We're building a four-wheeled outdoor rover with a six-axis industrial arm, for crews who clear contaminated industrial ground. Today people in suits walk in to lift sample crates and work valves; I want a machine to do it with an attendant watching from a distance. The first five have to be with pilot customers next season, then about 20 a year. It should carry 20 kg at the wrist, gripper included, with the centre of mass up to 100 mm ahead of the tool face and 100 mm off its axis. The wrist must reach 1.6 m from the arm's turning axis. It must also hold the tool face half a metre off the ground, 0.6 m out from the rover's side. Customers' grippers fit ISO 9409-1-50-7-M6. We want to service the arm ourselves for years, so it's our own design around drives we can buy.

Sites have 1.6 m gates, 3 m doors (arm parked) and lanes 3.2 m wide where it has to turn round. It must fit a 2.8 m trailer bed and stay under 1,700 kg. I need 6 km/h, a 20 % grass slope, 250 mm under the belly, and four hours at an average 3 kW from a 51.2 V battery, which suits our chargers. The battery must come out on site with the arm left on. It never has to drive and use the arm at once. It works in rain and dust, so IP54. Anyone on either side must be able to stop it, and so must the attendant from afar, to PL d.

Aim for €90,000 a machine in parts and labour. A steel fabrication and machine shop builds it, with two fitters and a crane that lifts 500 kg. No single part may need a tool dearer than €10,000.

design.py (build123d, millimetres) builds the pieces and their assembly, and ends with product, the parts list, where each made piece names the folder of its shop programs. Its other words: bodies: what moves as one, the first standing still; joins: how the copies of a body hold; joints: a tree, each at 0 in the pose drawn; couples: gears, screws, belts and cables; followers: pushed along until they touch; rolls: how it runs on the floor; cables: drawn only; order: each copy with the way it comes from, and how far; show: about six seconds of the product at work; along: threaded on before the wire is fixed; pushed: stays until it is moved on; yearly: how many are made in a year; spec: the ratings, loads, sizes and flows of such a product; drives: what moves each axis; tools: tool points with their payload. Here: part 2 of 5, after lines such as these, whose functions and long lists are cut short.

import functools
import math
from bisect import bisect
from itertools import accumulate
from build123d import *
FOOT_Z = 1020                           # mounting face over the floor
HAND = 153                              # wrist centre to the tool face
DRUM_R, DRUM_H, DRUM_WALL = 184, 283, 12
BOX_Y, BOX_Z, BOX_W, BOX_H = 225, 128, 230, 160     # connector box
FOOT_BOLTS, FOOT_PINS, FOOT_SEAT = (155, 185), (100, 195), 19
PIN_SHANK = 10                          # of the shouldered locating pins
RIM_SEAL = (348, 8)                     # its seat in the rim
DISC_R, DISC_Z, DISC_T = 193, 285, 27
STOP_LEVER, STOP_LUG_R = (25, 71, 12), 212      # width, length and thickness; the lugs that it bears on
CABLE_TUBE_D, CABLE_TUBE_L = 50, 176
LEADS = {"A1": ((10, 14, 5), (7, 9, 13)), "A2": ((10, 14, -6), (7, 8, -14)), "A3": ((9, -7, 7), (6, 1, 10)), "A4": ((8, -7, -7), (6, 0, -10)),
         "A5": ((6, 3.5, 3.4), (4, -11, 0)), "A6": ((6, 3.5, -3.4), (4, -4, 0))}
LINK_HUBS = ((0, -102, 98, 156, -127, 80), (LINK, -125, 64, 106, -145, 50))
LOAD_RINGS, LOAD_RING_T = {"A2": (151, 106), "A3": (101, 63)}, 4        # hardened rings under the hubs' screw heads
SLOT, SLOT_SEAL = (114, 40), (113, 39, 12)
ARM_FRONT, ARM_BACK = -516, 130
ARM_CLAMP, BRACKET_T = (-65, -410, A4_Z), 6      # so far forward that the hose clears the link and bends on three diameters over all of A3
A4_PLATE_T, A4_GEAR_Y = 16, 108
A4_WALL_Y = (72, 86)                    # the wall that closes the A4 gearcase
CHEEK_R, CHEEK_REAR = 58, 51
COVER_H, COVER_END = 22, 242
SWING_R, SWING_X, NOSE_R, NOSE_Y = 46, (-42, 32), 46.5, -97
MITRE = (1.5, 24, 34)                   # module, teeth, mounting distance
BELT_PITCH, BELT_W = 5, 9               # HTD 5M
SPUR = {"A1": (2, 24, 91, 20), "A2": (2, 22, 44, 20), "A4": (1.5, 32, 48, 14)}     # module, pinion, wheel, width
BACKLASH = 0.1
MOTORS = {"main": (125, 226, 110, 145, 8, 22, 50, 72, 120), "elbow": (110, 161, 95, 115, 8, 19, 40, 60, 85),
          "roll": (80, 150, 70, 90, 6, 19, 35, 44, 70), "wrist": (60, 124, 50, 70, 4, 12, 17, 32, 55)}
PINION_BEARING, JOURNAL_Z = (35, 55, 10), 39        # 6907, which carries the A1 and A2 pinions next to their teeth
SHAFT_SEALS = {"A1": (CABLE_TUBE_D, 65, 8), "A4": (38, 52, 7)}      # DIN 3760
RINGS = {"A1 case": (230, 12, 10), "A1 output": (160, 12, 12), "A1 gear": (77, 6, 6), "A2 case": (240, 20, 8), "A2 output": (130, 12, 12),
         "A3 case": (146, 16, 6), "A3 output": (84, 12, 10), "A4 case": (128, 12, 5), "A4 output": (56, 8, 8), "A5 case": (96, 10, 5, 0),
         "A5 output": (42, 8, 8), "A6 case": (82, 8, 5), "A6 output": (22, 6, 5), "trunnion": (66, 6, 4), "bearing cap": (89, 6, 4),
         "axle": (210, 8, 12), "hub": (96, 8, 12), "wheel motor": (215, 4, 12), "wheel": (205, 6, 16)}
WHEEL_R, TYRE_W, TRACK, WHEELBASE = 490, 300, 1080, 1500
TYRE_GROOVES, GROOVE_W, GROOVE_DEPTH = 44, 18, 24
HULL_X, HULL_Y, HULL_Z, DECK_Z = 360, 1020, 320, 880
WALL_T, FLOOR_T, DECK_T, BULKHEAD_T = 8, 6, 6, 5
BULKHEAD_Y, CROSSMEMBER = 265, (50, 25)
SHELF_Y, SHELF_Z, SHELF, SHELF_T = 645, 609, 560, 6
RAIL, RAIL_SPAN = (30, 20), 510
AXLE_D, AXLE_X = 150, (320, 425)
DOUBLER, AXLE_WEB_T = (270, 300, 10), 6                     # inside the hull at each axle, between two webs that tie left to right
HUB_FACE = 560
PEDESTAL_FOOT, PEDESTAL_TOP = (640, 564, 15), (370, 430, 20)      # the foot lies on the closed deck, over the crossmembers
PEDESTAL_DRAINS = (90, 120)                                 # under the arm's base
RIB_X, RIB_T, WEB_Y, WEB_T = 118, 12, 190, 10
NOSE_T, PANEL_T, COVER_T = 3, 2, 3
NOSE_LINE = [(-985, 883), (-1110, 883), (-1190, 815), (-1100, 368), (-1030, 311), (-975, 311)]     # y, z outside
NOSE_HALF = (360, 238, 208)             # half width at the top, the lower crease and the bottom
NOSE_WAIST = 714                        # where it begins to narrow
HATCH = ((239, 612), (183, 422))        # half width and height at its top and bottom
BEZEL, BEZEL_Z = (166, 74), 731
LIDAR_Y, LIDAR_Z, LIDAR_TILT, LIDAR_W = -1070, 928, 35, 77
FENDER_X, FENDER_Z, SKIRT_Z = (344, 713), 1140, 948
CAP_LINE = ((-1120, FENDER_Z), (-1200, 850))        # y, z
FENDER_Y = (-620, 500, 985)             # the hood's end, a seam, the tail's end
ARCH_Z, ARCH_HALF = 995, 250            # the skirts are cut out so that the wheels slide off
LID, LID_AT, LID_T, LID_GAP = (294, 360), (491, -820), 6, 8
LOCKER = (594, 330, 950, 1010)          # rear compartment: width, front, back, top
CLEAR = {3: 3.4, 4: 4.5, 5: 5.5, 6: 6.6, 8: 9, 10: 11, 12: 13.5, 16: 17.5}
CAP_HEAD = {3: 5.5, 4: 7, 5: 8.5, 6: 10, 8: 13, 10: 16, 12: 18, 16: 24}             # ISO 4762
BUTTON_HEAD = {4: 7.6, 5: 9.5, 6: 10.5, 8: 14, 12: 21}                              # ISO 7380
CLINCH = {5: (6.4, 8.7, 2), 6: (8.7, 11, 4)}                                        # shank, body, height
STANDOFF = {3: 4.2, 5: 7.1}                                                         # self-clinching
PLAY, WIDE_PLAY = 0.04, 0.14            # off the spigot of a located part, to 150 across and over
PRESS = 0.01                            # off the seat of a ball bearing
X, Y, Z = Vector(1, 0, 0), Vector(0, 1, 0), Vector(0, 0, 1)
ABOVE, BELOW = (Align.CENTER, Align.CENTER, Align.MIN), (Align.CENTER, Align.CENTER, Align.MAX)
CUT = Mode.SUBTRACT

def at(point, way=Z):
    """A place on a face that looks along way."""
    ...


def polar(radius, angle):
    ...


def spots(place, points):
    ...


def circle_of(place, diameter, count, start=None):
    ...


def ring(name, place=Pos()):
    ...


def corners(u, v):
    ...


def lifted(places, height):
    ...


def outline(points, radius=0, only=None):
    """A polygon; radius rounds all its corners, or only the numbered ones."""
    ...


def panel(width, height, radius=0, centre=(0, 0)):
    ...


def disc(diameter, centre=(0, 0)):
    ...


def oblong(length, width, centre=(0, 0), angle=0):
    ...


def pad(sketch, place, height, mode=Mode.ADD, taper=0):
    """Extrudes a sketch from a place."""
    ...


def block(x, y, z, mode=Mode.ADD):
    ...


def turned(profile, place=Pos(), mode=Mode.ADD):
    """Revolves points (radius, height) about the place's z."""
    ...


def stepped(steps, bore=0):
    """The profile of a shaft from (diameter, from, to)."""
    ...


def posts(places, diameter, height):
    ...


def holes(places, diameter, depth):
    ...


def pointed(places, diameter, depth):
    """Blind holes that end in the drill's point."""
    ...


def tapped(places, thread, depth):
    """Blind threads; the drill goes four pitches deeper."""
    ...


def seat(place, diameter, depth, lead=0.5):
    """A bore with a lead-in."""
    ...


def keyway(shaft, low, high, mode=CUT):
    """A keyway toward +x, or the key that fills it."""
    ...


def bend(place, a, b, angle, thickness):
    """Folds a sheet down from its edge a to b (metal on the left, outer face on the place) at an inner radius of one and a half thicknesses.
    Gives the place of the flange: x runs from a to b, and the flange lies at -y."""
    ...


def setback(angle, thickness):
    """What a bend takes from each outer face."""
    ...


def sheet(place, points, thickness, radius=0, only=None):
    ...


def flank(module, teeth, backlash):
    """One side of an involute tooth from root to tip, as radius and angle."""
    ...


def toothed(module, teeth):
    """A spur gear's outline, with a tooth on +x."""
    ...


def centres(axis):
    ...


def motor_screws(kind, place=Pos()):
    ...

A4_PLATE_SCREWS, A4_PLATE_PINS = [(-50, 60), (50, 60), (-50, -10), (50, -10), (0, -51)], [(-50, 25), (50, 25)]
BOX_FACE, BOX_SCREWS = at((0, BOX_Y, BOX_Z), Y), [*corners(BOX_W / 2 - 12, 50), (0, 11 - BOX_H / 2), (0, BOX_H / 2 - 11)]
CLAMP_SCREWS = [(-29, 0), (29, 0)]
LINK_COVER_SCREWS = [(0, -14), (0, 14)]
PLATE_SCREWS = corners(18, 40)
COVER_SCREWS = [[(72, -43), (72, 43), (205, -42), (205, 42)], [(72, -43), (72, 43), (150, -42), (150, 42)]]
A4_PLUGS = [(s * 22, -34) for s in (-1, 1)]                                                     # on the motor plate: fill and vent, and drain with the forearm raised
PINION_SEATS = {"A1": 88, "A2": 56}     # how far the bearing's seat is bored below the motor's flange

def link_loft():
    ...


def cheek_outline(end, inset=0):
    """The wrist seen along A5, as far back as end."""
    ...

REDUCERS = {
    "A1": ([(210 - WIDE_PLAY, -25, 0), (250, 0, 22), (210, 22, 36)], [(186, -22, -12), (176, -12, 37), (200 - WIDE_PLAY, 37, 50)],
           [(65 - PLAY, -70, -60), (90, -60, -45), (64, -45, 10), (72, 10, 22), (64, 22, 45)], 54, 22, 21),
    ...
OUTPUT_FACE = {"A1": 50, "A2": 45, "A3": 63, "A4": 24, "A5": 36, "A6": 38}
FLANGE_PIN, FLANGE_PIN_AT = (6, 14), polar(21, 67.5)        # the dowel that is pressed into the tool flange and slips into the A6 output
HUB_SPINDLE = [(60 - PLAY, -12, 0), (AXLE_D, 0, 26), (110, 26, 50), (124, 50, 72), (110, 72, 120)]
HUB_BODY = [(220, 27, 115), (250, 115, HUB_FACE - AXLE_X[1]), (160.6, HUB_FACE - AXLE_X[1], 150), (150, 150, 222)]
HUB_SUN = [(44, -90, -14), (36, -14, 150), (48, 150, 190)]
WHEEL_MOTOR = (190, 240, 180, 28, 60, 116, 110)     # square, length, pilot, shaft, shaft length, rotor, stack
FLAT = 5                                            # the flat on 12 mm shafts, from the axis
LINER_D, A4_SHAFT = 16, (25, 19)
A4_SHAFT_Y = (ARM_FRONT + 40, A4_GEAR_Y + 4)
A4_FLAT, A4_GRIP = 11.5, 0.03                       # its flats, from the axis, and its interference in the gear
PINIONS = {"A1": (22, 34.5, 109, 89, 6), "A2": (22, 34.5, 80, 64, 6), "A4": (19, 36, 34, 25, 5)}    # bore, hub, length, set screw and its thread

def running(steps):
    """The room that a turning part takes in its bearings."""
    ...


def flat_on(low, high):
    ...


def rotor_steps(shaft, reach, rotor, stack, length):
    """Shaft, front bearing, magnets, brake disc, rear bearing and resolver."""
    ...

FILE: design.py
def make_reducer_input(axis):
    _, _, drive, hollow, _, _ = REDUCERS[axis]
    _, end, shoulder = drive[0]
    with BuildPart() as part:
        turned(stepped(drive, hollow))
        if axis == "A1":
            holes(ring("A1 gear", at((0, 0, shoulder), -Z)), 6, 12)
        elif axis == "A2":
            keyway(25, end + 2, shoulder - 2, Mode.ADD)
        elif axis == "A3":
            holes([at((0, 0, end), -Z)], 19, 32)
            keyway(19, end, end + 32)
        elif axis == "A4":
            pad(disc(A4_SHAFT[0] + PLAY) - panel(20, 4, 0, (0, A4_FLAT + 2.02)), Pos(0, 0, end), 20, CUT)
            holes([at((0, 19, end + 10), Y)], 5, 8)
        else:
            flat_on(end, shoulder)
    return part.part


def make_hub_spindle():
    with BuildPart() as part:
        turned(stepped(HUB_SPINDLE))
        running(HUB_SUN)
        holes(ring("hub", at((0, 0, 0), -Z)), 12, 23)
    return part.part


def make_hub():
    with BuildPart() as part:
        turned(stepped(HUB_BODY))
        running(HUB_SPINDLE + HUB_SUN)
        posts(ring("wheel", Pos(0, 0, HUB_BODY[1][2])), 16, 32)
    return part.part


def make_hub_sun():
    end = HUB_SUN[0][1]
    with BuildPart() as part:
        turned(stepped(HUB_SUN))
        holes([at((0, 0, end), -Z)], WHEEL_MOTOR[3], 48)
        keyway(WHEEL_MOTOR[3], end, end + 48)
    return part.part


def make_wheel_motor():
    square, length, pilot, shaft, reach, rotor, stack = WHEEL_MOTOR
    with BuildPart() as motor:
        pad(panel(square, square, 14), Pos(), 14)
        turned([(0, -4), ((pilot - PLAY) / 2, -4), ((pilot - PLAY) / 2, 0), (86, 0),
                *((r, 24 + 16 * k + dz) for k in range(8) for r, dz in ((86, 0), (93, 0), (93, 6), (86, 6))), (86, 165), (76, 170), (76, length), (0, length)])
        pad(panel(40, 90, 6, (92, 0)), Pos(0, 0, 160), 60)
        holes(ring("wheel motor", Pos(0, 0, 14)), CLEAR[12], 14)
        running(rotor_steps(shaft, reach, rotor, stack, length))
        holes([at((0, 0, 26 + stack))], rotor + 1.6, stack)
    return motor.part


def make_wheel_rotor():
    _, length, _, shaft, reach, rotor, stack = WHEEL_MOTOR
    with BuildPart() as part:
        turned(stepped(rotor_steps(shaft, reach, rotor, stack, length)))
        keyway(shaft, 2 - reach, -16, Mode.ADD)
    return part.part


PULLEY_TEETH = 20
PULLEY_R = PULLEY_TEETH * BELT_PITCH / (2 * math.pi) - 0.57


def make_pulley():
    with BuildPart() as pulley:
        posts([Pos()], 2 * PULLEY_R, 12)
        holes(circle_of(Pos(0, 0, 11), 2 * PULLEY_R - 1.2, PULLEY_TEETH), 3, 10)
        posts([Pos(), Pos(0, 0, 11)], 2 * PULLEY_R + 5, 1)
        pad(disc(12) - panel(4, 12, 0, (FLAT + 2.01, 0)), Pos(), 12, CUT)
        holes([at((PULLEY_R, 0, 6), X)], 4, PULLEY_R - FLAT)
    return pulley.part


def make_belt(distance):
    """Round a pulley at the origin and its twin at distance."""
    outside, inside = (oblong(distance + 2 * r, 2 * r, (distance / 2, 0)) for r in (PULLEY_R + 1.7, PULLEY_R))
    with BuildPart() as belt:
        pad(outside - inside, Pos(0, 0, 6 - BELT_W / 2), BELT_W)
    return belt.part


def make_mitre_gear():
    """The cones' apex is the origin."""
    module, teeth, back = MITRE
    r, lean = module * teeth / 2, math.sqrt(0.5)
    toe, root = 0.72, 1.25 * module * lean
    side = flank(module, teeth / lean, 0.6 * BACKLASH)
    side = [(side[0][0] - 0.6, side[0][1]), *side[1:]]
    heel = [Vector(r + (v - r / lean) * lean, u, r - (v - r / lean) * lean) for v, u in [polar(q, -a) for q, a in side] + [polar(q, a) for q, a in side[::-1]]]
    tooth = Solid.make_loft([Wire.make_polygon(heel), Wire.make_polygon([p * toe for p in heel])], ruled=True)
    with BuildPart() as gear:
        turned([(0, 15), (10.5, 15), ((r - root) * (toe - 0.01), (r + root) * (toe - 0.01)), (r - root + 0.2, r + root + 0.2), (14, 22.5), (11, 22.5),
                (11, back - 1), (7.2, back - 1), (7.2, back), (0, back)])
        with PolarLocations(0, teeth):
            add(tooth)
        pad(disc(12) - panel(4, 12, 0, (FLAT + 2.01, 0)), Pos(), back, CUT)
        holes([at((11, 0, back - 6), X)], 4, 11 - FLAT)
    return gear.part


def make_bearing_ring(bore, outside, width, inner):
    split = bore + 0.32 * (outside - bore)
    with BuildPart() as part:
        turned(stepped([(split, 0, width)], bore) if inner else stepped([(outside, 0, width)], split + 0.5))
    return part.part


def make_shaft_seal(axis):
    """A steel-backed ring whose lip is drawn at its free size."""
    shaft, outside, width = SHAFT_SEALS[axis]
    r, rim = shaft / 2, outside / 2 + 0.1
    with BuildPart() as seal:
        turned([(r + 0.6, 0), (rim, 0), (rim, width), (rim - 1.8, width), (rim - 1.8, 1.8), (r + 2.4, 1.8), (r + 2.4, width - 1), (r + 0.8, width - 1), (r - 0.25, width - 2.2), (r + 0.6, width - 4)])
    return seal.part


# ================================================================ gears and shafts that the shop makes
def make_pinion(axis):
    module, teeth, _, width = SPUR[axis]
    bore, hub, length, screw_z, thread = PINIONS[axis]
    with BuildPart() as pinion:
        pad(toothed(module, teeth), Pos(), width + 2 * round(module - 0.4))
        turned([(0, 0), (hub / 2, 0), (hub / 2, length - 0.5), (hub / 2 - 0.5, length), (0, length)])
        if axis in PINION_SEATS:
            journal, _, wide = PINION_BEARING
            turned(stepped([(journal + 3.5, 0, JOURNAL_Z), (journal, JOURNAL_Z, JOURNAL_Z + wide)]))
        seat(Pos(0, 0, length), bore, length)
        keyway(bore, 0, length)
        holes([at((0, hub / 2, screw_z), Y)], thread, hub / 2)
    return pinion.part


def make_a1_gear():
    module, _, teeth, width = SPUR["A1"]
    with BuildPart() as gear:
        pad(toothed(module, teeth), Pos(), width)
        seat(at((0, 0, 0), -Z), SHAFT_SEALS["A1"][1], width)
        holes(ring("A1 gear", Pos(0, 0, width)), CLEAR[6], width)
    return gear.part


A2_GEAR_HUB, A4_GEAR_HUB = (45, 32), (SHAFT_SEALS["A4"][0], A4_WALL_Y[0] - A4_GEAR_Y)       # diameter, and where it ends
A4_GEAR_SCREW = -10


def make_a2_gear():
    module, _, teeth, width = SPUR["A2"]
    hub, length = A2_GEAR_HUB
    with BuildPart() as gear:
        pad(toothed(module, teeth), Pos(), width)
        turned([(0, 0), (hub / 2, 0), (hub / 2, length - 0.5), (hub / 2 - 0.5, length), (0, length)])
        seat(Pos(0, 0, length), 25, length)
        keyway(25, 0, length)
        holes([at((0, hub / 2, length - 6), Y)], 6, hub / 2)
    return gear.part


A4_JOURNAL = (ARM_BACK - A4_GEAR_Y, ARM_BACK - A4_GEAR_Y + 8)


def make_a4_gear():
    module, _, teeth, width = SPUR["A4"]
    hub, end = A4_GEAR_HUB
    low, high = A4_JOURNAL
    with BuildPart() as gear:
        pad(toothed(module, teeth), Pos(), width)
        turned([(0, end), (hub / 2 - 1, end), (hub / 2, end + 2), (hub / 2, width), (14.2, width), (14.2, low), (12.5, low), (12.5, high - 0.5), (12, high), (0, high)])
        holes([Pos(0, 0, high)], A4_SHAFT[1], high - end)
        seat(at((0, 0, end), -Z), A4_SHAFT[0] - A4_GRIP, A4_SHAFT_Y[1] - A4_GEAR_Y - end + 1)
        holes([at((0, -hub / 2, A4_GEAR_SCREW), -Y)], 5, hub / 2)
    return gear.part


A4_SHAFT_L = A4_SHAFT_Y[1] - A4_SHAFT_Y[0]
A4_FLATS = ((0, 21), (A4_GEAR_Y + A4_GEAR_SCREW - 6 - A4_SHAFT_Y[0], A4_GEAR_Y + A4_GEAR_SCREW + 6 - A4_SHAFT_Y[0]))       # for the reducer's D-bore and the gear's set screw


def make_a4_shaft():
    with BuildPart() as shaft:
        turned(stepped([(A4_SHAFT[0], 0, A4_SHAFT_L)], A4_SHAFT[1]))
        for flat in A4_FLATS:
            block((-10, 10), (-A4_FLAT, -A4_SHAFT[0]), flat, CUT)
    return shaft.part


LINER_Y = (ARM_FRONT - 30, ARM_BACK + A4_PLATE_T)


def make_cable_liner():
    with BuildPart() as liner:
        turned(stepped([(LINER_D, 0, LINER_Y[1] - LINER_Y[0])], LINER_D - 2))
    return liner.part


def make_cable_tube():
    with BuildPart() as tube:
        turned(stepped([(CABLE_TUBE_D, 0, CABLE_TUBE_L)], CABLE_TUBE_D - 6))
    return tube.part


A4_MOTOR = Pos(0, centres("A4"), A4_PLATE_T)        # on the motor plate, whose y points down
JUNCTION, JUNCTION_SCREWS = (64, 38, 36), [(-25, 0), (25, 0)]       # the box over the liner's mouth
JUNCTION_PLUGS = {"A5": ((8, -9), (-8, -9)), "A6": ((8, 9), (-8, 9))}


def motor_plate_outline():
    return panel(116, 166, 40, (0, 24.5))


def make_a4_motor_plate():
    with BuildPart() as plate:
        pad(motor_plate_outline(), Pos(), A4_PLATE_T)
        inside, outside = at((0, 0, 0), -Z), Pos(0, 0, A4_PLATE_T)
        seat(inside, 37 - PRESS, 7)
        holes([inside], 32, 9)
        holes([inside], LINER_D + 0.1, A4_PLATE_T)
        seat(A4_MOTOR, MOTORS["roll"][2], A4_PLATE_T)
        holes(motor_screws("roll", A4_MOTOR), 6, A4_PLATE_T)
        holes(spots(outside, A4_PLATE_SCREWS), CLEAR[5], A4_PLATE_T)
        holes(spots(outside, A4_PLATE_PINS), 6.1, A4_PLATE_T)
        holes(spots(outside, A4_PLUGS), 8, A4_PLATE_T)
        holes(spots(outside, JUNCTION_SCREWS), 4, A4_PLATE_T)
    return plate.part


def make_junction_box():
    top = Pos(0, 0, JUNCTION[2])
    with BuildPart() as box:
        pad(panel(*JUNCTION[:2], 5), Pos(), JUNCTION[2])
        pad(panel(38, 30, 3), Pos(), JUNCTION[2] - 4, CUT)
        posts([spot for pair in JUNCTION_PLUGS.values() for spot in spots(top, pair)], 14, 16)
        holes(spots(top, JUNCTION_SCREWS), CLEAR[4], JUNCTION[2])
    return box.part


# from the swing housing's left face outward
TRUNNION = [(56 - PLAY, -8, 0), (76, 0, 5), (33.5, 5, 13), (30, 13, 21)]


def make_trunnion():
    inner, outer = TRUNNION[0][1], TRUNNION[-1][2]
    with BuildPart() as trunnion:
        turned(stepped(TRUNNION, 19))
        chamfer([e for e in trunnion.edges().filter_by(GeomType.CIRCLE) if e.radius > 12 and round(e.arc_center.Z) in (inner, outer)], 0.5)
        seat(at((0, 0, inner), -Z), 21 - PRESS, 5, 0.3)
        seat(Pos(0, 0, outer), 21 - PRESS, 5, 0.3)
        holes(ring("trunnion", Pos(0, 0, 5)), CLEAR[4], 5)
    return trunnion.part


BEARING_CAP = [(80 - PLAY, -10, 0), (98, 0, 3)]


def make_bearing_cap():
    with BuildPart() as cap:
        turned(stepped(BEARING_CAP, 38.5))
        chamfer(cap.edges().filter_by(GeomType.CIRCLE).group_by(Axis.Z)[0].sort_by(SortBy.RADIUS)[-1], 0.5)
        seat(at((0, 0, BEARING_CAP[0][1]), -Z), 42 - PRESS, 8.3)
        holes(ring("bearing cap", Pos(0, 0, 3)), CLEAR[4], 3)
    return cap.part


CROSS_SHAFT = [(12, 18, 63), (14.4, 63, 69), (12, 69, 81)]      # from the wrist centre
CROSS_FLATS = ((18, 34), (69, 81))


def make_cross_shaft():
    with BuildPart() as shaft:
        turned(stepped(CROSS_SHAFT))
        ends = shaft.edges().filter_by(GeomType.CIRCLE).sort_by(Axis.Z)
        chamfer([ends[0], ends[-1]], 0.5)
        for low, high in CROSS_FLATS:
            flat_on(low, high)
    return shaft.part


FLANGE_D, FLANGE_T, FLANGE_RECESS = 63, HAND + NOSE_Y - OUTPUT_FACE["A6"], (31.5, 13)     # ISO 9409-1-50-7-M6
FLANGE_HOLES = circle_of(Pos(0, 0, FLANGE_T), 50, 8, 90)


def make_tool_flange():
    with BuildPart() as flange:
        turned([(6, 0), (FLANGE_D / 2, 0), (FLANGE_D / 2, FLANGE_T - 0.5), (FLANGE_D / 2 - 0.5, FLANGE_T), (6, FLANGE_T)])
        seat(Pos(0, 0, FLANGE_T), *FLANGE_RECESS)
        pointed(FLANGE_HOLES[:1], 6, 9)     # H7, for the tool's pin
        pointed([at((*FLANGE_PIN_AT, 0), -Z)], FLANGE_PIN[0], FLANGE_PIN[1] / 2 + 1)
        tapped(FLANGE_HOLES[1:], 6, 10)
        holes(ring("A6 output", Pos(0, 0, FLANGE_T - FLANGE_RECESS[1])), CLEAR[5], FLANGE_T)
    return flange.part


def make_flange_seal():
    r = FLANGE_D / 2 - 1
    with BuildPart() as seal:
        turned([(r, 1.5), (r + 2.3, 1.5), (35, -1.2), (35.8, -1.2), (39, 2), (39, 7), (r, 7)])
    return seal.part


def make_load_ring(axis):
    outside, inside = LOAD_RINGS[axis]
    with BuildPart() as washer:
        pad(disc(outside) - disc(inside), Pos(), LOAD_RING_T)
        holes(ring(f"{axis} output", Pos(0, 0, LOAD_RING_T)), CLEAR[RINGS[f"{axis} output"][2]], LOAD_RING_T)
    return washer.part


# ================================================================ the arm's covers and fittings
def make_wrist_cover(side):
    with BuildPart() as cover:
        loft([Pos(0, 0, z) * cheek_outline(COVER_END, inset) for z, inset in ((0, 0.5), (8, 1), (16, 4.5), (COVER_H, 13))])
        with BuildPart(mode=CUT):       # the hollow leaves a boss at each screw
            loft([Pos(0, 0, z) * cheek_outline(COVER_END, inset) for z, inset in ((0, 3.3), (8, 3.8), (14.5, 6.8), (COVER_H - 2.6, 14))])
            for u, v in COVER_SCREWS[side]:
                pad(oblong(42, 12, (15, 0)), Pos(u, v) * Rot(0, 0, math.copysign(90, v)), COVER_H, CUT)
        holes(spots(Pos(0, 0, COVER_H), COVER_SCREWS[side]), 7.8, COVER_H - 8)
        holes(spots(Pos(0, 0, COVER_H), COVER_SCREWS[side]), CLEAR[4], COVER_H)
    return cover.part


def make_motor_plate():
    with BuildPart() as plate:
        pad(panel(66, 92, 12), Pos(), 3)
        holes([Pos(0, 0, 3)], MOTORS["wrist"][2] + 0.3, 3)
        holes(motor_screws("wrist", Pos(0, 0, 3)), CLEAR[4], 3)
        for spot in PLATE_SCREWS:       # slots tension the belt
            pad(oblong(7.5, CLEAR[4], spot), Pos(), 3, CUT)
    return plate.part


def make_link_cover(hub):
    """Closes a screw pocket flush with the link's skin."""
    z, _, _, pocket, floor, _ = LINK_HUBS[hub]
    inside = at((floor, 0, z), -X)
    with BuildPart() as cover:
        posts([inside], pocket - 2.4, 130)
        add(link_loft(), mode=Mode.INTERSECT)
        with BuildPart(mode=CUT):
            posts(lifted([inside], -8), pocket + 4, 140)
            add(Pos(4, 0, 0) * link_loft(), mode=Mode.INTERSECT)
        with BuildPart():
            pad(oblong(44, 16, angle=90), inside, 130)
            add(Pos(2, 0, 0) * link_loft(), mode=Mode.INTERSECT)
        holes(spots(inside * Pos(0, 0, 130), LINK_COVER_SCREWS), 9.5, 120)
        holes(spots(inside * Pos(0, 0, 10), LINK_COVER_SCREWS), CLEAR[5], 10)
        if hub == 0:        # weep notch at the link's lowest point
            holes([inside * Pos(0, pocket / 2 - 2, 130)], 6, 130)
    return cover.part


HOSE_D, CLAMP = 40, (74, 28, 25)


def make_hose_clamp():
    with BuildPart() as half:
        pad(panel(*CLAMP[:2], 5), Pos(), CLAMP[2])
        holes([at((0, CLAMP[1] / 2, CLAMP[2]), Y)], HOSE_D - 0.6, CLAMP[1])
        holes(spots(Pos(0, 0, CLAMP[2]), CLAMP_SCREWS), CLEAR[6], CLAMP[2])
    return half.part


BRACKET_DROP, BRACKET_OUT = 47, 34      # from the pad's screws to the clamp's seat and middle


def make_hose_bracket():
    """Its inner face looks away from the arm; the clamp hangs under its foot."""
    t, edge = BRACKET_T, -BRACKET_DROP + setback(90, BRACKET_T)
    with BuildPart() as bracket:
        back = at((0, 0, 0), -Z)
        sheet(back, [(-40, -edge), (-40, -16), (40, -16), (40, -edge)], t, 8, (1, 2))
        foot = bend(back, (40, -edge), (-40, -edge), 90, t) * Pos(40, setback(90, t))
        sheet(foot, [(-40, -setback(90, t)), (-40, -BRACKET_OUT - 16), (40, -BRACKET_OUT - 16), (40, -setback(90, t))], t, 8, (1, 2))
        holes(spots(back, CLAMP_SCREWS), CLEAR[6], t)
        holes(spots(foot * Pos(0, -BRACKET_OUT), CLAMP_SCREWS), 6, t)
    return bracket.part


def make_stop_lever():
    width, length, thickness = STOP_LEVER
    with BuildPart() as lever:
        pad(outline([(-width / 2, width), (-width / 2, -length), (width / 2, -length), (width / 2, width)], 6), Pos(), thickness)
        holes([Pos(0, 0, thickness)], 12.1, thickness)
    return lever.part


GAUGE_H = (16, 4)


def make_gauge(height):
    with BuildPart() as gauge:
        pad(panel(32, 20, 2, (8, 0)), Pos(0, 0, -2), height + 2)
        holes([at((30, 0, -CHEEK_R), X)], 2 * CHEEK_R, 50)
        holes([Pos(0, 0, height)], CLEAR[4], height + 2)
        holes([Pos(0, 0, height + 1)], 8, height - 2)
        pad(outline([(-8.5, -2), (-6, 0), (-8.5, 2)]), Pos(0, 0, -2), height + 2, CUT)
    return gauge.part


RESOLVER_BOARD, RESOLVER_AT, RESOLVER_HOLES = (86, 90), (-46, 0), corners(38, 40)
RESOLVER_PLUGS, RESOLVER_OUTLET = [(x, y) for x in (-24, -2) for y in (-26, 0, 26)], (24, 0)
DATA_SOCKET_AT, POWER_SOCKET_AT = (16, 0), (66, 0)
POWER_CUTOUT, POWER_SOCKET_SCREWS = (35, 82), corners(16, 51.5)     # rectangular connector, size 16 B


def make_connector_plate():
    with BuildPart() as plate:
        pad(panel(BOX_W - 4, BOX_H - 4, 14), Pos(), 3)
        top = Pos(0, 0, 3)
        holes(spots(top, BOX_SCREWS), CLEAR[6], 3)
        holes([top * Pos(*DATA_SOCKET_AT)], 25.3, 3)
        pad(panel(*POWER_CUTOUT, 2, POWER_SOCKET_AT), top, -3, CUT)
        holes(spots(top * Pos(*POWER_SOCKET_AT), POWER_SOCKET_SCREWS), CLEAR[4], 3)
        holes(spots(top * Pos(*RESOLVER_AT), RESOLVER_HOLES), STANDOFF[3], 3)
    return plate.part


def make_board(size, screws):
    with BuildPart() as board:
        pad(panel(*size), Pos(), 1.6)
        holes(spots(Pos(0, 0, 1.6), screws), 3.2, 1.6)
    return board.part


def make_resolver_board():
    return make_board(RESOLVER_BOARD, RESOLVER_HOLES)


# ================================================================ standard parts
def socket_in(top, size, depth):
    with BuildSketch(mode=Mode.PRIVATE) as hexagon:
        RegularPolygon(size / 2, 6, major_radius=False)
    pad(hexagon.sketch, Pos(0, 0, top), -depth, CUT)


HEX_KEY = {3: 2.5, 4: 3, 5: 4, 6: 5, 8: 6, 10: 8, 12: 10, 16: 14}


@functools.cache
def make_screw(standard, d, length):
    tip = min(0.12 * d, 0.6)
    shank = [(0, -length), (d / 2 - tip, -length), (d / 2, tip - length), (d / 2, 0)]
    with BuildPart() as screw:
        if standard == "ISO4762":
            r = CAP_HEAD[d] / 2
            turned([*shank, (r, 0), (r, 0.9 * d), (r - 0.09 * d, d), (0, d)])
            socket_in(d, HEX_KEY[d], 0.55 * d)
        elif standard == "ISO7380":
            r, high = BUTTON_HEAD[d] / 2, 0.55 * d
            turned([*shank, (r, 0), (r, 0.15 * high), (0.9 * r, 0.4 * high), (0.42 * r, high), (0, high)])
            socket_in(high, 0.6 * d, 0.55 * high)
        else:
            turned([*shank, (0, 0)])
            socket_in(0, d / 2, min(0.39 * length, 0.5 * d))
    return screw.part


def make_lock_nut():        # ISO 7040 M8
    with BuildPart() as nut:
        add(make_nut(8, 13, 6.8))
        turned([(4, 6.8), (6.1, 6.8), (5.2, 9.2), (4, 9.2)])
    return nut.part


def make_nut(d, flats, height):
    with BuildPart() as nut:
        with BuildSketch():
            RegularPolygon(flats / 2, 6, major_radius=False)
            Circle(d / 2, mode=CUT)
        extrude(amount=height)
    return nut.part


def make_round(steps, bore=0):
    with BuildPart() as part:
        turned(stepped(steps, bore))
    return part.part


def make_washer():      # ISO 7089 M6
    return make_round([(12, 0, 1.6)], 6.4)


def make_earth_lug():
    with BuildPart() as lug:
        pad(oblong(24, 12, (6, 0)), Pos(), 1.6)
        holes([Pos(0, 0, 1.6)], 6.4, 1.6)
    return lug.part


def make_clinch_nut(d):
    shank, body, height = CLINCH[d]
    return make_round([(shank, -0.9, 0), (body, 0, height)], d)


def make_dowel(d, length):
    with BuildPart() as pin:
        turned([(0, 0), (0.4 * d, 0), (d / 2, 0.1 * d), (d / 2, length - 0.1 * d), (0.4 * d, length), (0, length)])
    return pin.part


def make_shoulder_screw():      # ISO 7379 12 x 12, M10
    with BuildPart() as screw:
        turned(stepped([(10, -16, 0), (11.98, 0, 12.4), (18, 12.4, 21.4)]))
        socket_in(21.4, 6, 5)
    return screw.part


def make_stop_buffer():
    with BuildPart() as buffer:
        turned([(0, -12), (3, -12), (3, 0), (10, 0), (10, 7), (8, 10), (0, 10)])
    return buffer.part


def make_root_cap():
    with BuildPart() as cap:
        turned([(33.5, 0), (36.15, 0), (36.15, 8), (0, 8), (0, 6), (33.5, 6)])
    return cap.part


def make_column_grommet():
    with BuildPart() as insert:
        posts([Pos()], CABLE_TUBE_D - 4.4, 14)
        for d, u, v in (lead for pair in LEADS.values() for lead in pair):
            holes([Pos(u, v, 14)], d, 14)
    return insert.part


def make_tube_sleeve():
    return make_round([(CABLE_TUBE_D, -3, 0), (CABLE_TUBE_D - 6, 0, 10)], CABLE_TUBE_D - 8)


def make_slot_seal():
    length, width, thickness = SLOT_SEAL
    with BuildPart() as seal:
        pad(oblong(length, width, angle=90), Pos(0, 0, -thickness / 2), thickness)
        for d, u, v in (lead for axis in ("A3", "A4", "A5", "A6") for lead in LEADS[axis]):
            holes([Pos(u, v, thickness / 2)], d, thickness)
    return seal.part


def make_rim_seal():        # its lip is drawn at its free height
    r, height = RIM_SEAL[0] / 2, RIM_SEAL[1]
    lip = height + DISC_Z - DRUM_H + 0.4
    with BuildPart() as seal:
        turned([(r - 8, 0), (r + 0.1, 0), (r + 0.1, height), (r - 4.5, height), (r - 5.5, lip), (r - 7, lip), (r - 8, height)])
    return seal.part


def make_foot_pin(diamond):
    shank, r = PEDESTAL_TOP[2], PIN_SHANK / 2 + PRESS
    with BuildPart() as pin:
        turned([(0, 0), (r - 1, 0), (r, 1), (r, shank), (5.985, shank), (5.985, shank + 10), (4, shank + 15), (0, shank + 15)])
        if diamond:
            for s in (-1, 1):
                pad(outline([(s * 0.8, 7), (s * 4.5, 0), (s * 0.8, -7), (s * 8, -7), (s * 8, 7)]), Pos(0, 0, shank + 0.5), 15, CUT)
    return pin.part


def make_wheel_nut():
    with BuildPart() as nut:
        turned(stepped([(36, 0, 5)], 17))
        add(Pos(0, 0, 5) * make_nut(16, 24, 15))
    return nut.part


def make_flange_cap():
    return make_round([(FLANGE_RECESS[0] + 0.09, 0, 1.5)])


# ================================================================ hull and pedestal
INSIDE_X, INSIDE_Y = HULL_X - WALL_T, HULL_Y - WALL_T
AXLES = [(s, t) for t in (-1, 1) for s in (-1, 1)]      # left and right, front and rear
CORNER_BOLTS = [*((300, z) for z in (374, 447, 520)), (230, 336)]
WINDOW, COVER = (420, 340, 12), (480, 400, 10)         # in each wall of the hull
END_WINDOW_Z, DOOR_Z = 605, 525
WINDOW_SCREWS = [*corners(225, 185), (0, -185), (0, 185), (-225, 0), (225, 0)]
FENDER_MID, BRACE_Y, BRACE_Z = (FENDER_Y[0] + PANEL_T + FENDER_Y[1]) / 2, 250, 735        # two braces carry the fender between the wheels
FENDER_BOLTS = [*((FENDER_MID + s * y, z) for s in (-1, 1) for y, z in ((2 * BRACE_Y, 855), (BRACE_Y - 13, 855), (BRACE_Y + 13, 855), (BRACE_Y + 13, BRACE_Z + 15))),
                (FENDER_Y[1] + 30, 855)]
HOOD_BOLTS = [(320, y) for y in (-940, -802, -665)]
NOSE_TOP_BOLTS = [(s * x, -1000) for s in (-1, 1) for x in (167, 227, 282)]
NOSE_BOTTOM_BOLTS = [(x, -992) for x in (-180, 0, 180)]
DECK_COVER, DECK_WINDOW, DECK_COVER_Y = (596, 660, 10), (548, 606, 12), -640
DECK_COVER_SCREWS = [*corners(286, 317), *corners(286, 106), *corners(95, 317)]
LOCKER_FOOT, LOCKER_WINDOW, LOCKER_Y = (660, 632, 6), (570, 596, 12), (LOCKER[1] + LOCKER[2]) / 2
LOCKER_BOLTS = [(s * 316, y) for s in (-1, 1) for y in (-270, 0, 270)]
DECK_EARTH, SHELF_EARTH_X = (-40, 305), 255
PEDESTAL_BOLTS = [(s * x, t * BULKHEAD_Y) for s in (-1, 1) for t in (-1, 1) for x in (175, 300)]
SHELF_BOLTS = corners(258, RAIL_SPAN / 2)
BATTERY, BATTERY_BOLTS, BATTERY_RAIL = (600, 410, 310), corners(322, 150), (30, 40)     # it slides out by either door
AMPLIFIER_Y, AMPLIFIER_Z = 470, 450
STOP_LEAD, GROMMET_D = (379, 1070, 800), 12     # the stop button's lead runs inside the fender and comes down between the wheels: x, and its heights there and into the hull
CABLE_WINDOW, CABLE_WINDOW_AT = (174, 80), (298, 720)
# bought electrics: width, depth, height, screw, terminals
UNITS = {"Traction amplifier": (150, 180, 70, 6, 7), "Inverter": (440, 280, 170, 8, 3), "Arm controller": (440, 340, 250, 8, 6), "Computer": (190, 140, 70, 5, 7),
         "Safety controller": (90, 100, 100, 5, 8), "Radio stop": (90, 50, 40, 5, 2), "Converter": (150, 90, 50, 5, 3), "Inertial unit": (40, 50, 25, 4, 1), "Contactor": (56, 60, 70, 5, 3),
         "Main fuse": (100, 40, 40, 5, 2), "Branch fuses": (100, 36, 30, 5, 4), "Fuse block": (190, 50, 30, 5, 7), "Busbar": (190, 36, 30, 5, 7)}
UNIT_FOOT, MOUNT_H, MOUNT_STUD = 7, 20, 20
# on the shelves, from their middles: x, y
FRONT_SHELF = {"Inverter": [(0, 100)], "Computer": [(-150, -116)], "Safety controller": [(35, -97)], "Converter": [(-130, -233)], "Inertial unit": [(30, -230)],
               "Radio stop": [(150, -250)]}
REAR_SHELF = {"Arm controller": [(0, -70)], "Contactor": [(-200, 154), (-60, 154)], "Branch fuses": [(-130, 204)], "Main fuse": [(-140, 256)],
              "Fuse block": [(140, 140)], "Busbar": [(130, 220)]}
ON_MOUNTS = ("Inverter", "Arm controller")
POWER_BOARD, POWER_AT, POWER_HOLES = (130, 150), (190, -140), [*corners(60, 70), (-60, 0), (60, 0)]
POWER_PLUGS = {"Converter": (0, -64), "Computer": (-39, -48), "Safety controller": (-44, -18), "Arm controller": (-37, 2), "Lidar": (-37, 18), "Fan 1": (-37, 34), "Fan 2": (-37, 50),
               **{f"Amplifier {k + 1}": (44, y) for k, y in enumerate((-48, -18, 18, 48))}}


def unit_screws(name):
    width, depth, *_ = UNITS[name]
    return corners(width / 2 + 10, depth / 2 - 10)


def make_hull_side():
    """Seen from outside the right side: x runs back."""
    with BuildPart() as side:
        block((-HULL_Y, HULL_Y), (HULL_Z, DECK_Z), (-WALL_T, 0))
        for end in (-1, 1):
            axle = Pos(end * WHEELBASE / 2, WHEEL_R)
            holes([axle], AXLE_D + 0.4, WALL_T)
            holes(ring("axle", axle), CLEAR[12], WALL_T)
            holes(spots(Pos(end * AMPLIFIER_Y, AMPLIFIER_Z), unit_screws("Traction amplifier")), 6, WALL_T)
        holes(spots(Pos(), FENDER_BOLTS), 8, WALL_T)
        pad(panel(*WINDOW), Pos(0, DOOR_Z), -WALL_T, CUT)
        holes(spots(Pos(0, DOOR_Z), WINDOW_SCREWS), 6, WALL_T)
        holes([Pos(FENDER_MID, STOP_LEAD[2])], GROMMET_D, WALL_T)
    return side.part


def make_axle_doubler():
    with BuildPart() as doubler:
        pad(panel(*DOUBLER[:2], 6), Pos(), -DOUBLER[2])
        holes([Pos()], AXLE_D + 20, DOUBLER[2])       # room for a seam round the hole
        holes(ring("axle"), CLEAR[12], DOUBLER[2])
    return doubler.part


def make_axle_web():
    top, tie = SHELF_Z - RAIL[1], HULL_Z + 100
    side = [(INSIDE_X, HULL_Z), (INSIDE_X, top), (INSIDE_X - 50, top), (INSIDE_X - 130, tie)]
    with BuildPart() as web:
        pad(outline([*side, *((-x, z) for x, z in side[::-1])], 40, (3, 4)), Pos(0, 0, -AXLE_WEB_T / 2), AXLE_WEB_T)
    return web.part


def make_hull_end():
    with BuildPart() as end:
        block((-INSIDE_X, INSIDE_X), (HULL_Z, DECK_Z), (-WALL_T, 0))
        pad(panel(*WINDOW), Pos(0, END_WINDOW_Z), -WALL_T, CUT)
        holes(spots(Pos(), [(s * x, z) for s in (-1, 1) for x, z in CORNER_BOLTS]), 8, WALL_T)
        holes(spots(Pos(0, END_WINDOW_Z), WINDOW_SCREWS), 6, WALL_T)
    return end.part


def make_floor():
    with BuildPart() as floor:
        pad(panel(2 * HULL_X - 8, 2 * HULL_Y - 8, 6), Pos(), -FLOOR_T)
        holes(spots(Pos(), NOSE_BOTTOM_BOLTS), 6, FLOOR_T)
    return floor.part


def make_bulkhead():
    with BuildPart() as wall:
        block((-INSIDE_X, INSIDE_X), (HULL_Z, DECK_Z - DECK_T - CROSSMEMBER[1]), (-BULKHEAD_T / 2, BULKHEAD_T / 2))
        top = Pos(0, 0, BULKHEAD_T / 2)
        pad(panel(400, 340, 40, (0, 590)), top, -BULKHEAD_T, CUT)
        for s in (-1, 1):
            pad(oblong(*CABLE_WINDOW, (s * CABLE_WINDOW_AT[0], CABLE_WINDOW_AT[1]), 90), top, -BULKHEAD_T, CUT)
    return wall.part

def make_bulkhead_grommet():
    with BuildPart() as grommet:
        for more, low, high in ((8, -3, 0), (0, 0, BULKHEAD_T), (2, BULKHEAD_T, BULKHEAD_T + 2)):
            pad(oblong(*(size + more for size in CABLE_WINDOW), angle=90) - oblong(*(size - 4 for size in CABLE_WINDOW), angle=90), Pos(0, 0, low), high - low)
    return grommet.part


def make_deck():
    with BuildPart() as deck:
        pad(panel(2 * INSIDE_X, 2 * INSIDE_Y), Pos(), -DECK_T)
        pad(panel(*DECK_WINDOW), Pos(0, DECK_COVER_Y), -DECK_T, CUT)
        holes(spots(Pos(), PEDESTAL_BOLTS), CLEAR[12], DECK_T)
        pad(panel(*LOCKER_WINDOW), Pos(0, LOCKER_Y), -DECK_T, CUT)
        holes(spots(Pos(), [*NOSE_TOP_BOLTS, *((s * x, y) for s in (-1, 1) for x, y in HOOD_BOLTS), DECK_EARTH]), 6, DECK_T)
        holes(spots(Pos(0, DECK_COVER_Y), DECK_COVER_SCREWS) + spots(Pos(0, LOCKER_Y), LOCKER_BOLTS), 6, DECK_T)
    return deck.part


def make_bar(length, section, thread, places, depth=None):
    """A sawn flat along x, its top on z = 0, tapped through or to a depth."""
    with BuildPart() as bar:
        block((-length / 2, length / 2), (-section[0] / 2, section[0] / 2), (-section[1], 0))
        (tapped if depth else holes)([Pos(x, 0) for x in places], thread, depth or section[1])
    return bar.part


def make_crossmember():
    return make_bar(2 * INSIDE_X, CROSSMEMBER, 12, sorted({x for x, _ in PEDESTAL_BOLTS}))


def make_shelf_rail():
    return make_bar(2 * INSIDE_X, RAIL, 8, sorted({x for x, _ in SHELF_BOLTS}))


def make_battery_rail():
    return make_bar(2 * INSIDE_X - 14, BATTERY_RAIL, 10, sorted({x for x, _ in BATTERY_BOLTS}), 20)


def shelf_earth(name):
    return Pos(SHELF_EARTH_X, {**FRONT_SHELF, **REAR_SHELF}[name][0][1] - 60)


def make_shelf(units):
    with BuildPart() as shelf:
        pad(panel(SHELF - 20, SHELF, 10), Pos(), -SHELF_T)
        holes(spots(Pos(), SHELF_BOLTS), CLEAR[8], SHELF_T)
        for name, places in units.items():
            screw = UNITS[name][3]
            holes([p for spot in places for p in spots(Pos(*spot), unit_screws(name))], CLEAR[screw] if name in ON_MOUNTS else screw, SHELF_T)
            if name in ON_MOUNTS:
                holes([shelf_earth(name)], 6, SHELF_T)
        if units is FRONT_SHELF:
            holes(spots(Pos(*POWER_AT), POWER_HOLES), STANDOFF[3], SHELF_T)
    return shelf.part


def make_power_board():
    return make_board(POWER_BOARD, POWER_HOLES)


PEDESTAL_Z = DECK_Z + PEDESTAL_FOOT[2]
PEDESTAL_H = FOOT_Z - PEDESTAL_TOP[2] - PEDESTAL_Z


def make_pedestal_foot():
    with BuildPart() as foot:
        pad(panel(*PEDESTAL_FOOT[:2], 12), Pos(), -PEDESTAL_FOOT[2])
        holes(spots(Pos(), PEDESTAL_BOLTS), CLEAR[12], PEDESTAL_FOOT[2])
    return foot.part


def make_pedestal_top():
    drains = spots(Pos(), corners(*PEDESTAL_DRAINS))
    with BuildPart() as top:
        pad(panel(*PEDESTAL_TOP[:2], 10), Pos(), -PEDESTAL_TOP[2])
        holes(drains, CLEAR[8], PEDESTAL_TOP[2])
        pointed(drains, 14, 8)
        holes(spots(Pos(), corners(*FOOT_BOLTS)), 16, PEDESTAL_TOP[2])
        holes(spots(Pos(), [(s * FOOT_PINS[0], s * FOOT_PINS[1]) for s in (-1, 1)]), PIN_SHANK, PEDESTAL_TOP[2])
    return top.part


def make_pedestal_rib():
    low, high = PEDESTAL_FOOT[1] / 2 - 8, PEDESTAL_TOP[1] / 2 - 4
    with BuildPart() as rib:
        pad(outline([(-low, 0), (low, 0), (low, 12), (high, PEDESTAL_H), (-high, PEDESTAL_H), (-low, 12)]), Pos(0, 0, -RIB_T / 2), RIB_T)
        holes([Pos(0, 0, RIB_T / 2)], 24, RIB_T)        # lets the water out
    return rib.part


def make_pedestal_web():
    with BuildPart() as web:
        pad(panel(2 * RIB_X - RIB_T, PEDESTAL_H, 0, (0, PEDESTAL_H / 2)), Pos(0, 0, -WEB_T / 2), WEB_T)
        pad(oblong(180, 80, (0, PEDESTAL_H / 2)), Pos(0, 0, -WEB_T / 2), WEB_T, CUT)
    return web.part


def make_gusset():
    with BuildPart() as gusset:
        pad(outline([(0, 0), (192, 0), (192, 3), (8, 92), (0, 92)]), Pos(0, 0, -WEB_T / 2), WEB_T)
    return gusset.part


AXLE_FLANGE, AXLE_CUP = 250, (120, 85)
AXLE_FLANGE_T = INSIDE_X - DOUBLER[2] - AXLE_X[0]


def make_axle_housing():
    length, flange = AXLE_X[1] - AXLE_X[0], AXLE_FLANGE_T
    with BuildPart() as housing:
        turned([(30, 0), (AXLE_FLANGE / 2, 0), (AXLE_FLANGE / 2, flange), (AXLE_D / 2, flange), (AXLE_D / 2, length - 1), (AXLE_D / 2 - 1, length), (30, length)])
        inner = at((0, 0, 0), -Z)
        seat(inner, WHEEL_MOTOR[2], 5)
        holes([inner], *AXLE_CUP)
        holes(ring("axle", inner) + ring("wheel motor", inner), 12, flange)
        holes(ring("hub", Pos(0, 0, length)), CLEAR[12], length - AXLE_CUP[1])
    return housing.part


# ================================================================ wheels, bought
RIM_R, RIM_W = 228.6, 229       # 9 x 18


def make_tyre():
    def shell(top, side, bead, foot):
        with BuildSketch(Plane.XZ, mode=Mode.PRIVATE) as sketch:
            with BuildLine():
                Polyline((foot + 24, bead), (foot, bead), (foot, -bead), (foot + 24, -bead))
                for s in (-1, 1):
                    ThreePointArc((foot + 24, s * bead), (370, s * side), (top - 30, s * (side - 3)))
                    RadiusArc((top - 30, s * (side - 3)), (top - 8, s * (side - 22)), -26 * s)
                ThreePointArc((top - 8, 22 - side), (top, 0), (top - 8, side - 22))
            make_face()
        return sketch.sketch

    with BuildPart() as tyre:
        revolve(shell(WHEEL_R, TYRE_W / 2, RIM_W / 2, RIM_R), Axis.Z)
        revolve(shell(WHEEL_R - 40, TYRE_W / 2 - 16, RIM_W / 2 - 20, RIM_R - 5), Axis.Z, mode=CUT)
        with BuildPart(mode=CUT):       # grooves, open to the two shoulders in turn
            for s in (1, -1):
                spine = [(30, -160 * s), (0, -72 * s), (0, 76 * s), (18, 122 * s)]
                groove = at((WHEEL_R - GROOVE_DEPTH, 0, 0), X) * outline([*spine, *((u + GROOVE_W, v) for u, v in spine[::-1])])
                extrude([Rot(0, 0, 360 * (k + 0.3) / TYRE_GROOVES) * groove.face() for k in range(s > 0, TYRE_GROOVES, 2)], 40)
    return tyre.part


def make_rim():
    face, half = HUB_FACE - TRACK / 2, RIM_W / 2
    with BuildPart() as rim:
        turned([(RIM_R - 5, -half - 6), (RIM_R + 20, -half - 6), (RIM_R + 20, -half), (RIM_R, -half), (RIM_R, half), (RIM_R + 20, half), (RIM_R + 20, half + 6),
                (RIM_R - 5, half + 6), (RIM_R - 5, face + 50), (190, face + 50), (136, face + 10), (80.5, face + 10), (80.5, face), (140, face), (193, face + 41), (RIM_R - 5, face + 41)])
        holes(ring("wheel", Pos(0, 0, face + 10)), CLEAR[16], 10)
    return rim.part


# ================================================================ nose
def slope(a, b):
    return math.degrees(math.atan2(b[1] - a[1], b[0] - a[0]))


NOSE_LEAN = math.degrees(math.atan2(NOSE_LINE[3][0] - NOSE_LINE[2][0], NOSE_LINE[2][1] - NOSE_LINE[3][1]))
NOSE_FACE = Pos(0, *NOSE_LINE[2]) * Rot(90 + NOSE_LEAN, 0, 0)
LIDAR = Pos(0, LIDAR_Y, LIDAR_Z) * Rot(LIDAR_TILT, 0, 0)
LIDAR_FEET = [(s * 51, LIDAR_Y + t * 16) for s in (-1, 1) for t in (-1, 1)]
CHEEK_INSET = 12


def on_nose(x, z):
    return x, (z - NOSE_LINE[2][1]) / math.cos(math.radians(NOSE_LEAN))


HATCH_SCREWS = [on_nose(s * x, z) for x, z in ((224, 598), (169, 438)) for s in (-1, 0, 1)]
BEZEL_AT, BEZEL_SCREWS = NOSE_FACE * Pos(*on_nose(0, BEZEL_Z)), [(-71, 0), (71, 0)]


def hatch_outline(inset=0):
    (top, high), (bottom, low) = HATCH
    return outline([on_nose(s * (half - 1.3 * inset), z) for s, half, z in ((-1, top, high - inset), (-1, bottom, low + inset), (1, bottom, low + inset), (1, top, high - inset))], 6)


def make_nose():
    t, legs = NOSE_T, list(zip(NOSE_LINE, NOSE_LINE[1:]))
    turns = [0, *((slope(*b) - slope(*a)) % 360 for a, b in zip(legs, legs[1:])), 0]
    wide, knee, chin = NOSE_HALF
    halves = [(wide, wide), (wide, wide), (wide, knee), (knee, chin), (chin, chin)]
    with BuildPart() as nose:
        place = Pos(0, *NOSE_LINE[0])
        for k, (leg, (first, last)) in enumerate(zip(legs, halves)):
            length = math.dist(*leg) - sum(setback(angle, t) for angle in turns[k:k + 2] if angle)
            waist = [(wide, on_nose(0, NOSE_WAIST)[1] + setback(turns[k], t))] * (k == 2)
            edge = [(first, 0), *waist, (last, -length)]
            sheet(place, [*edge, *((-u, v) for u, v in edge[::-1])], t)
            if turns[k + 1]:
                place = bend(place, (-last, -length), (last, -length), turns[k + 1], t) * Pos(last, 0)
        top = Pos(0, 0, NOSE_LINE[0][1])
        holes(spots(top, NOSE_TOP_BOLTS) + spots(Pos(0, 0, NOSE_LINE[-1][1] + t), NOSE_BOTTOM_BOLTS), CLEAR[6], t)
        pad(panel(72, 56, 4, (0, LIDAR_Y + 8)), top, -t, CUT)
        holes(spots(top, LIDAR_FEET), CLINCH[5][0], t)
        pad(hatch_outline(30), NOSE_FACE, -t, CUT)
        holes(spots(NOSE_FACE, HATCH_SCREWS), CLINCH[6][0], t)
        pad(panel(104, 40, 3), BEZEL_AT, -t, CUT)
        holes(spots(BEZEL_AT, BEZEL_SCREWS), CLINCH[5][0], t)
    return nose.part


def inside_nose(gap):
    """The corners of the nose's line, moved in by gap."""
    out = []
    for a, b, c in zip(NOSE_LINE, NOSE_LINE[1:], NOSE_LINE[2:]):
        turn = (slope(b, c) - slope(a, b)) % 360
        dy, dz = polar(gap / math.cos(math.radians(turn / 2)), slope(a, b) + 90 + turn / 2)
        out.append((b[0] + dy, b[1] + dz))
    return out


def make_nose_cheek(side=1):
    t, back = NOSE_T, -HULL_Y - 6
    angle = math.degrees(math.atan2(NOSE_HALF[0] - NOSE_HALF[1], NOSE_WAIST - NOSE_LINE[3][1]))
    brow, peak, *_ = inside_nose(t)
    _, _, knee, chin = inside_nose(t + 1.2)
    level = NOSE_WAIST + setback(angle, t)
    front = peak[0] + (peak[1] - level) * math.tan(math.radians(NOSE_LEAN))
    with BuildPart() as cheek:
        upper = at((HULL_X - CHEEK_INSET, 0, 0), X)
        sheet(upper, [(back, brow[1]), brow, peak, (front, level), (back, level)], t, 8, (1, 2))
        lower = bend(upper, (front + 1.5, level), (back, level), angle, t)
        fall = [(y - front - 1.5, (z - NOSE_WAIST) / math.cos(math.radians(angle)) + setback(angle, t)) for y, z in (knee, chin, (back, chin[1]))]
        sheet(lower, [(0, 0), *fall, (fall[-1][0], 0)], t, 8, (1,))
        for k in range(10):     # air inlet
            pad(oblong(56, 8, (fall[-1][0] - 42, -40 - 20 * k)), lower, -t, CUT)
    return cheek.part if side > 0 else mirror(cheek.part, Plane.YZ)


def make_hatch():
    with BuildPart() as hatch:
        pad(hatch_outline(), Pos(), PANEL_T)
        holes(spots(Pos(0, 0, PANEL_T), HATCH_SCREWS), CLEAR[6], PANEL_T)
    return hatch.part


def make_corner_plate():
    with BuildPart() as plate:
        pad(outline([(218, HULL_Z + 3), (342, HULL_Z + 3), (342, 690), (316, 690), (244, 470), (244, 375), (218, 349)], 4), Pos(0, 0, -2), 4)
        holes(spots(Pos(0, 0, 2), CORNER_BOLTS), CLEAR[8], 4)
    return plate.part


CAMERA, CAMERA_BACK, CAMERA_SCREWS = (90, 25, 25), -14, [(-22.5, 0), (22.5, 0)]


def make_bezel():
    (u, v), cut = (size / 2 for size in BEZEL), 19
    with BuildPart() as bezel:
        pad(outline([(s * a, s * b) for s in (1, -1) for a, b in ((u - cut, -v), (u, cut - v), (u, v - cut), (u - cut, v))], 5), Pos(), 14, taper=8)
        pad(panel(102, 38, 3), Pos(), CAMERA_BACK - 4)
        pad(panel(CAMERA[0] + 0.8, CAMERA[1] + 0.8, 2), Pos(0, 0, CAMERA_BACK), 30, CUT)
        pad(panel(CAMERA[0] + 12, CAMERA[1] + 12, 3), Pos(0, 0, 14), -3, CUT, 45)
        back = at((0, 0, CAMERA_BACK - 4), -Z)
        holes(spots(back, CAMERA_SCREWS), CLEAR[3], 4)
        holes([back], 14, 4)
        holes(spots(Pos(0, 0, 14), BEZEL_SCREWS), CLEAR[5], 14)
        holes(spots(Pos(0, 0, 14), BEZEL_SCREWS), 10.5, 5)
    return bezel.part


def make_camera():
    with BuildPart() as camera:
        pad(panel(*CAMERA[:2], 2), Pos(), CAMERA[2])
        holes(spots(at((0, 0, 0), -Z), CAMERA_SCREWS), 3, 6)
    return camera.part


def make_lidar_bracket():
    t, half, reach = PANEL_T, LIDAR_W / 2 - setback(90, PANEL_T), 36
    seat_z = NOSE_LINE[0][1] + t + setback(-90, t)
    with BuildPart() as bracket:
        top = Rot(LIDAR_TILT, 0, 0)
        sheet(top, [(-half, -reach), (half, -reach), (half, reach + 2), (-half, reach + 2)], t)
        front = bend(top, (1 - half, -reach), (half - 1, -reach), 90 - LIDAR_TILT, t)
        drop = front.position.Z + LIDAR_Z - NOSE_LINE[0][1] - 1
        sheet(front, [(0, 0), (2 * half - 2, 0), (2 * half - 2, -drop), (0, -drop)], t)
        for s in (-1, 1):
            ends = [(s * half, 1 - reach), (s * half, reach + 2)][::s]
            wall = bend(top, *ends, 90, t)
            heels = [wall.inverse() * Pos(s * LIDAR_W / 2, y, seat_z - LIDAR_Z) for y in (-27, 34)[::s]]
            a, b = [(p.position.X, p.position.Y) for p in heels]
            sheet(wall, [(0, 0), a, b, (math.dist(*ends), 0)], t)
            foot = bend(wall, a, b, -90, t)
            sheet(foot, [(0, 0), (0, -17), (math.dist(a, b), -17), (math.dist(a, b), 0)], t, 3, (1, 2))
        holes([top], 46, t)
        holes(spots(top, corners(25, 25)), CLEAR[3], t)
        holes(spots(Pos(0, -LIDAR_Y, NOSE_LINE[0][1] + t - LIDAR_Z), LIDAR_FEET), CLEAR[5], t)
    return bracket.part


def make_lidar():
    with BuildPart() as lidar:
        pad(panel(65, 62, 6), Pos(), -37)
        holes(spots(Pos(), corners(25, 25)), 3, 8)
    return lidar.part


def make_lidar_dome():
    with BuildPart() as dome:
        Sphere(22, arc_size1=0, align=ABOVE)
    return dome.part


# ================================================================ fenders; the right one is drawn
CAP_LEAN = math.degrees(math.atan2(CAP_LINE[0][0] - CAP_LINE[1][0], CAP_LINE[0][1] - CAP_LINE[1][1]))
ROOF, FENDER_FRONT = Pos(0, 0, FENDER_Z), Pos(0, *CAP_LINE[0]) * Rot(90 - CAP_LEAN, 0, 0)
LID_SCREWS = [(u, v) for v in (-165, 165) for u in (-95, -44, 44, 95)]
LID_WINDOW, STOP_AT = (230, 296), (0, -110)
TAIL_Z, WALL_Z = 987, 835       # the tail's lowest corner, and the foot of the inner wall
ARCH = [(WHEELBASE / 2 - ARCH_HALF, SKIRT_Z), (WHEELBASE / 2 - ARCH_HALF + ARCH_Z - SKIRT_Z, ARCH_Z)]       # an arch's slope toward the middle of the rover


def behind_cap(z):
    return CAP_LINE[0][0] + PANEL_T / math.cos(math.radians(CAP_LEAN)) - (FENDER_Z - z) * math.tan(math.radians(CAP_LEAN))


def handed(part, side):
    return part if side > 0 else mirror(part, Plane.YZ)


def channel(inner, front, back, skirt, wall):
    """A fender's roof with its skirt and inner wall, whose lower edges are points (y, z) from front to back. Gives the inner wall's place."""
    t, edge = PANEL_T, setback(90, PANEL_T)
    near, far = inner + edge, FENDER_X[1] - edge
    sheet(ROOF, [(near, front), (far, front), (far, back), (near, back)], t)
    outside = bend(ROOF, (far, front), (far, back), 90, t)
    sheet(outside, [(0, 0), *((y - front, z - FENDER_Z + edge) for y, z in skirt), (back - front, 0)], t)
    inside = bend(ROOF, (near, back), (near, front), 90, t)
    sheet(inside, [(back - front, 0), *((back - y, z - FENDER_Z + edge) for y, z in wall), (0, 0)], t)
    return inside


def make_hood(side=1):
    t, back, low = PANEL_T, FENDER_Y[0], DECK_Z + PANEL_T + setback(-90, PANEL_T)
    with BuildPart() as hood:
        wall = channel(FENDER_X[0], behind_cap(FENDER_Z), back, [(behind_cap(SKIRT_Z), SKIRT_Z), *((y - WHEELBASE, z) for y, z in ARCH), (back, ARCH_Z)], [(behind_cap(low), low), (back, low)])
        level, length = low - FENDER_Z + setback(90, t), 325
        foot = bend(wall, (20, level), (20 + length, level), -90, t)
        sheet(foot, [(0, 0), (0, -36), (length, -36), (length, 0)], t, 6, (1, 2))
        holes(spots(Pos(0, 0, DECK_Z + t), HOOD_BOLTS), CLEAR[6], t)
        pad(panel(*LID_WINDOW, 12, LID_AT), ROOF, -t, CUT)
        holes(spots(ROOF * Pos(*LID_AT), LID_SCREWS), STANDOFF[5], t)
    return handed(hood.part, side)
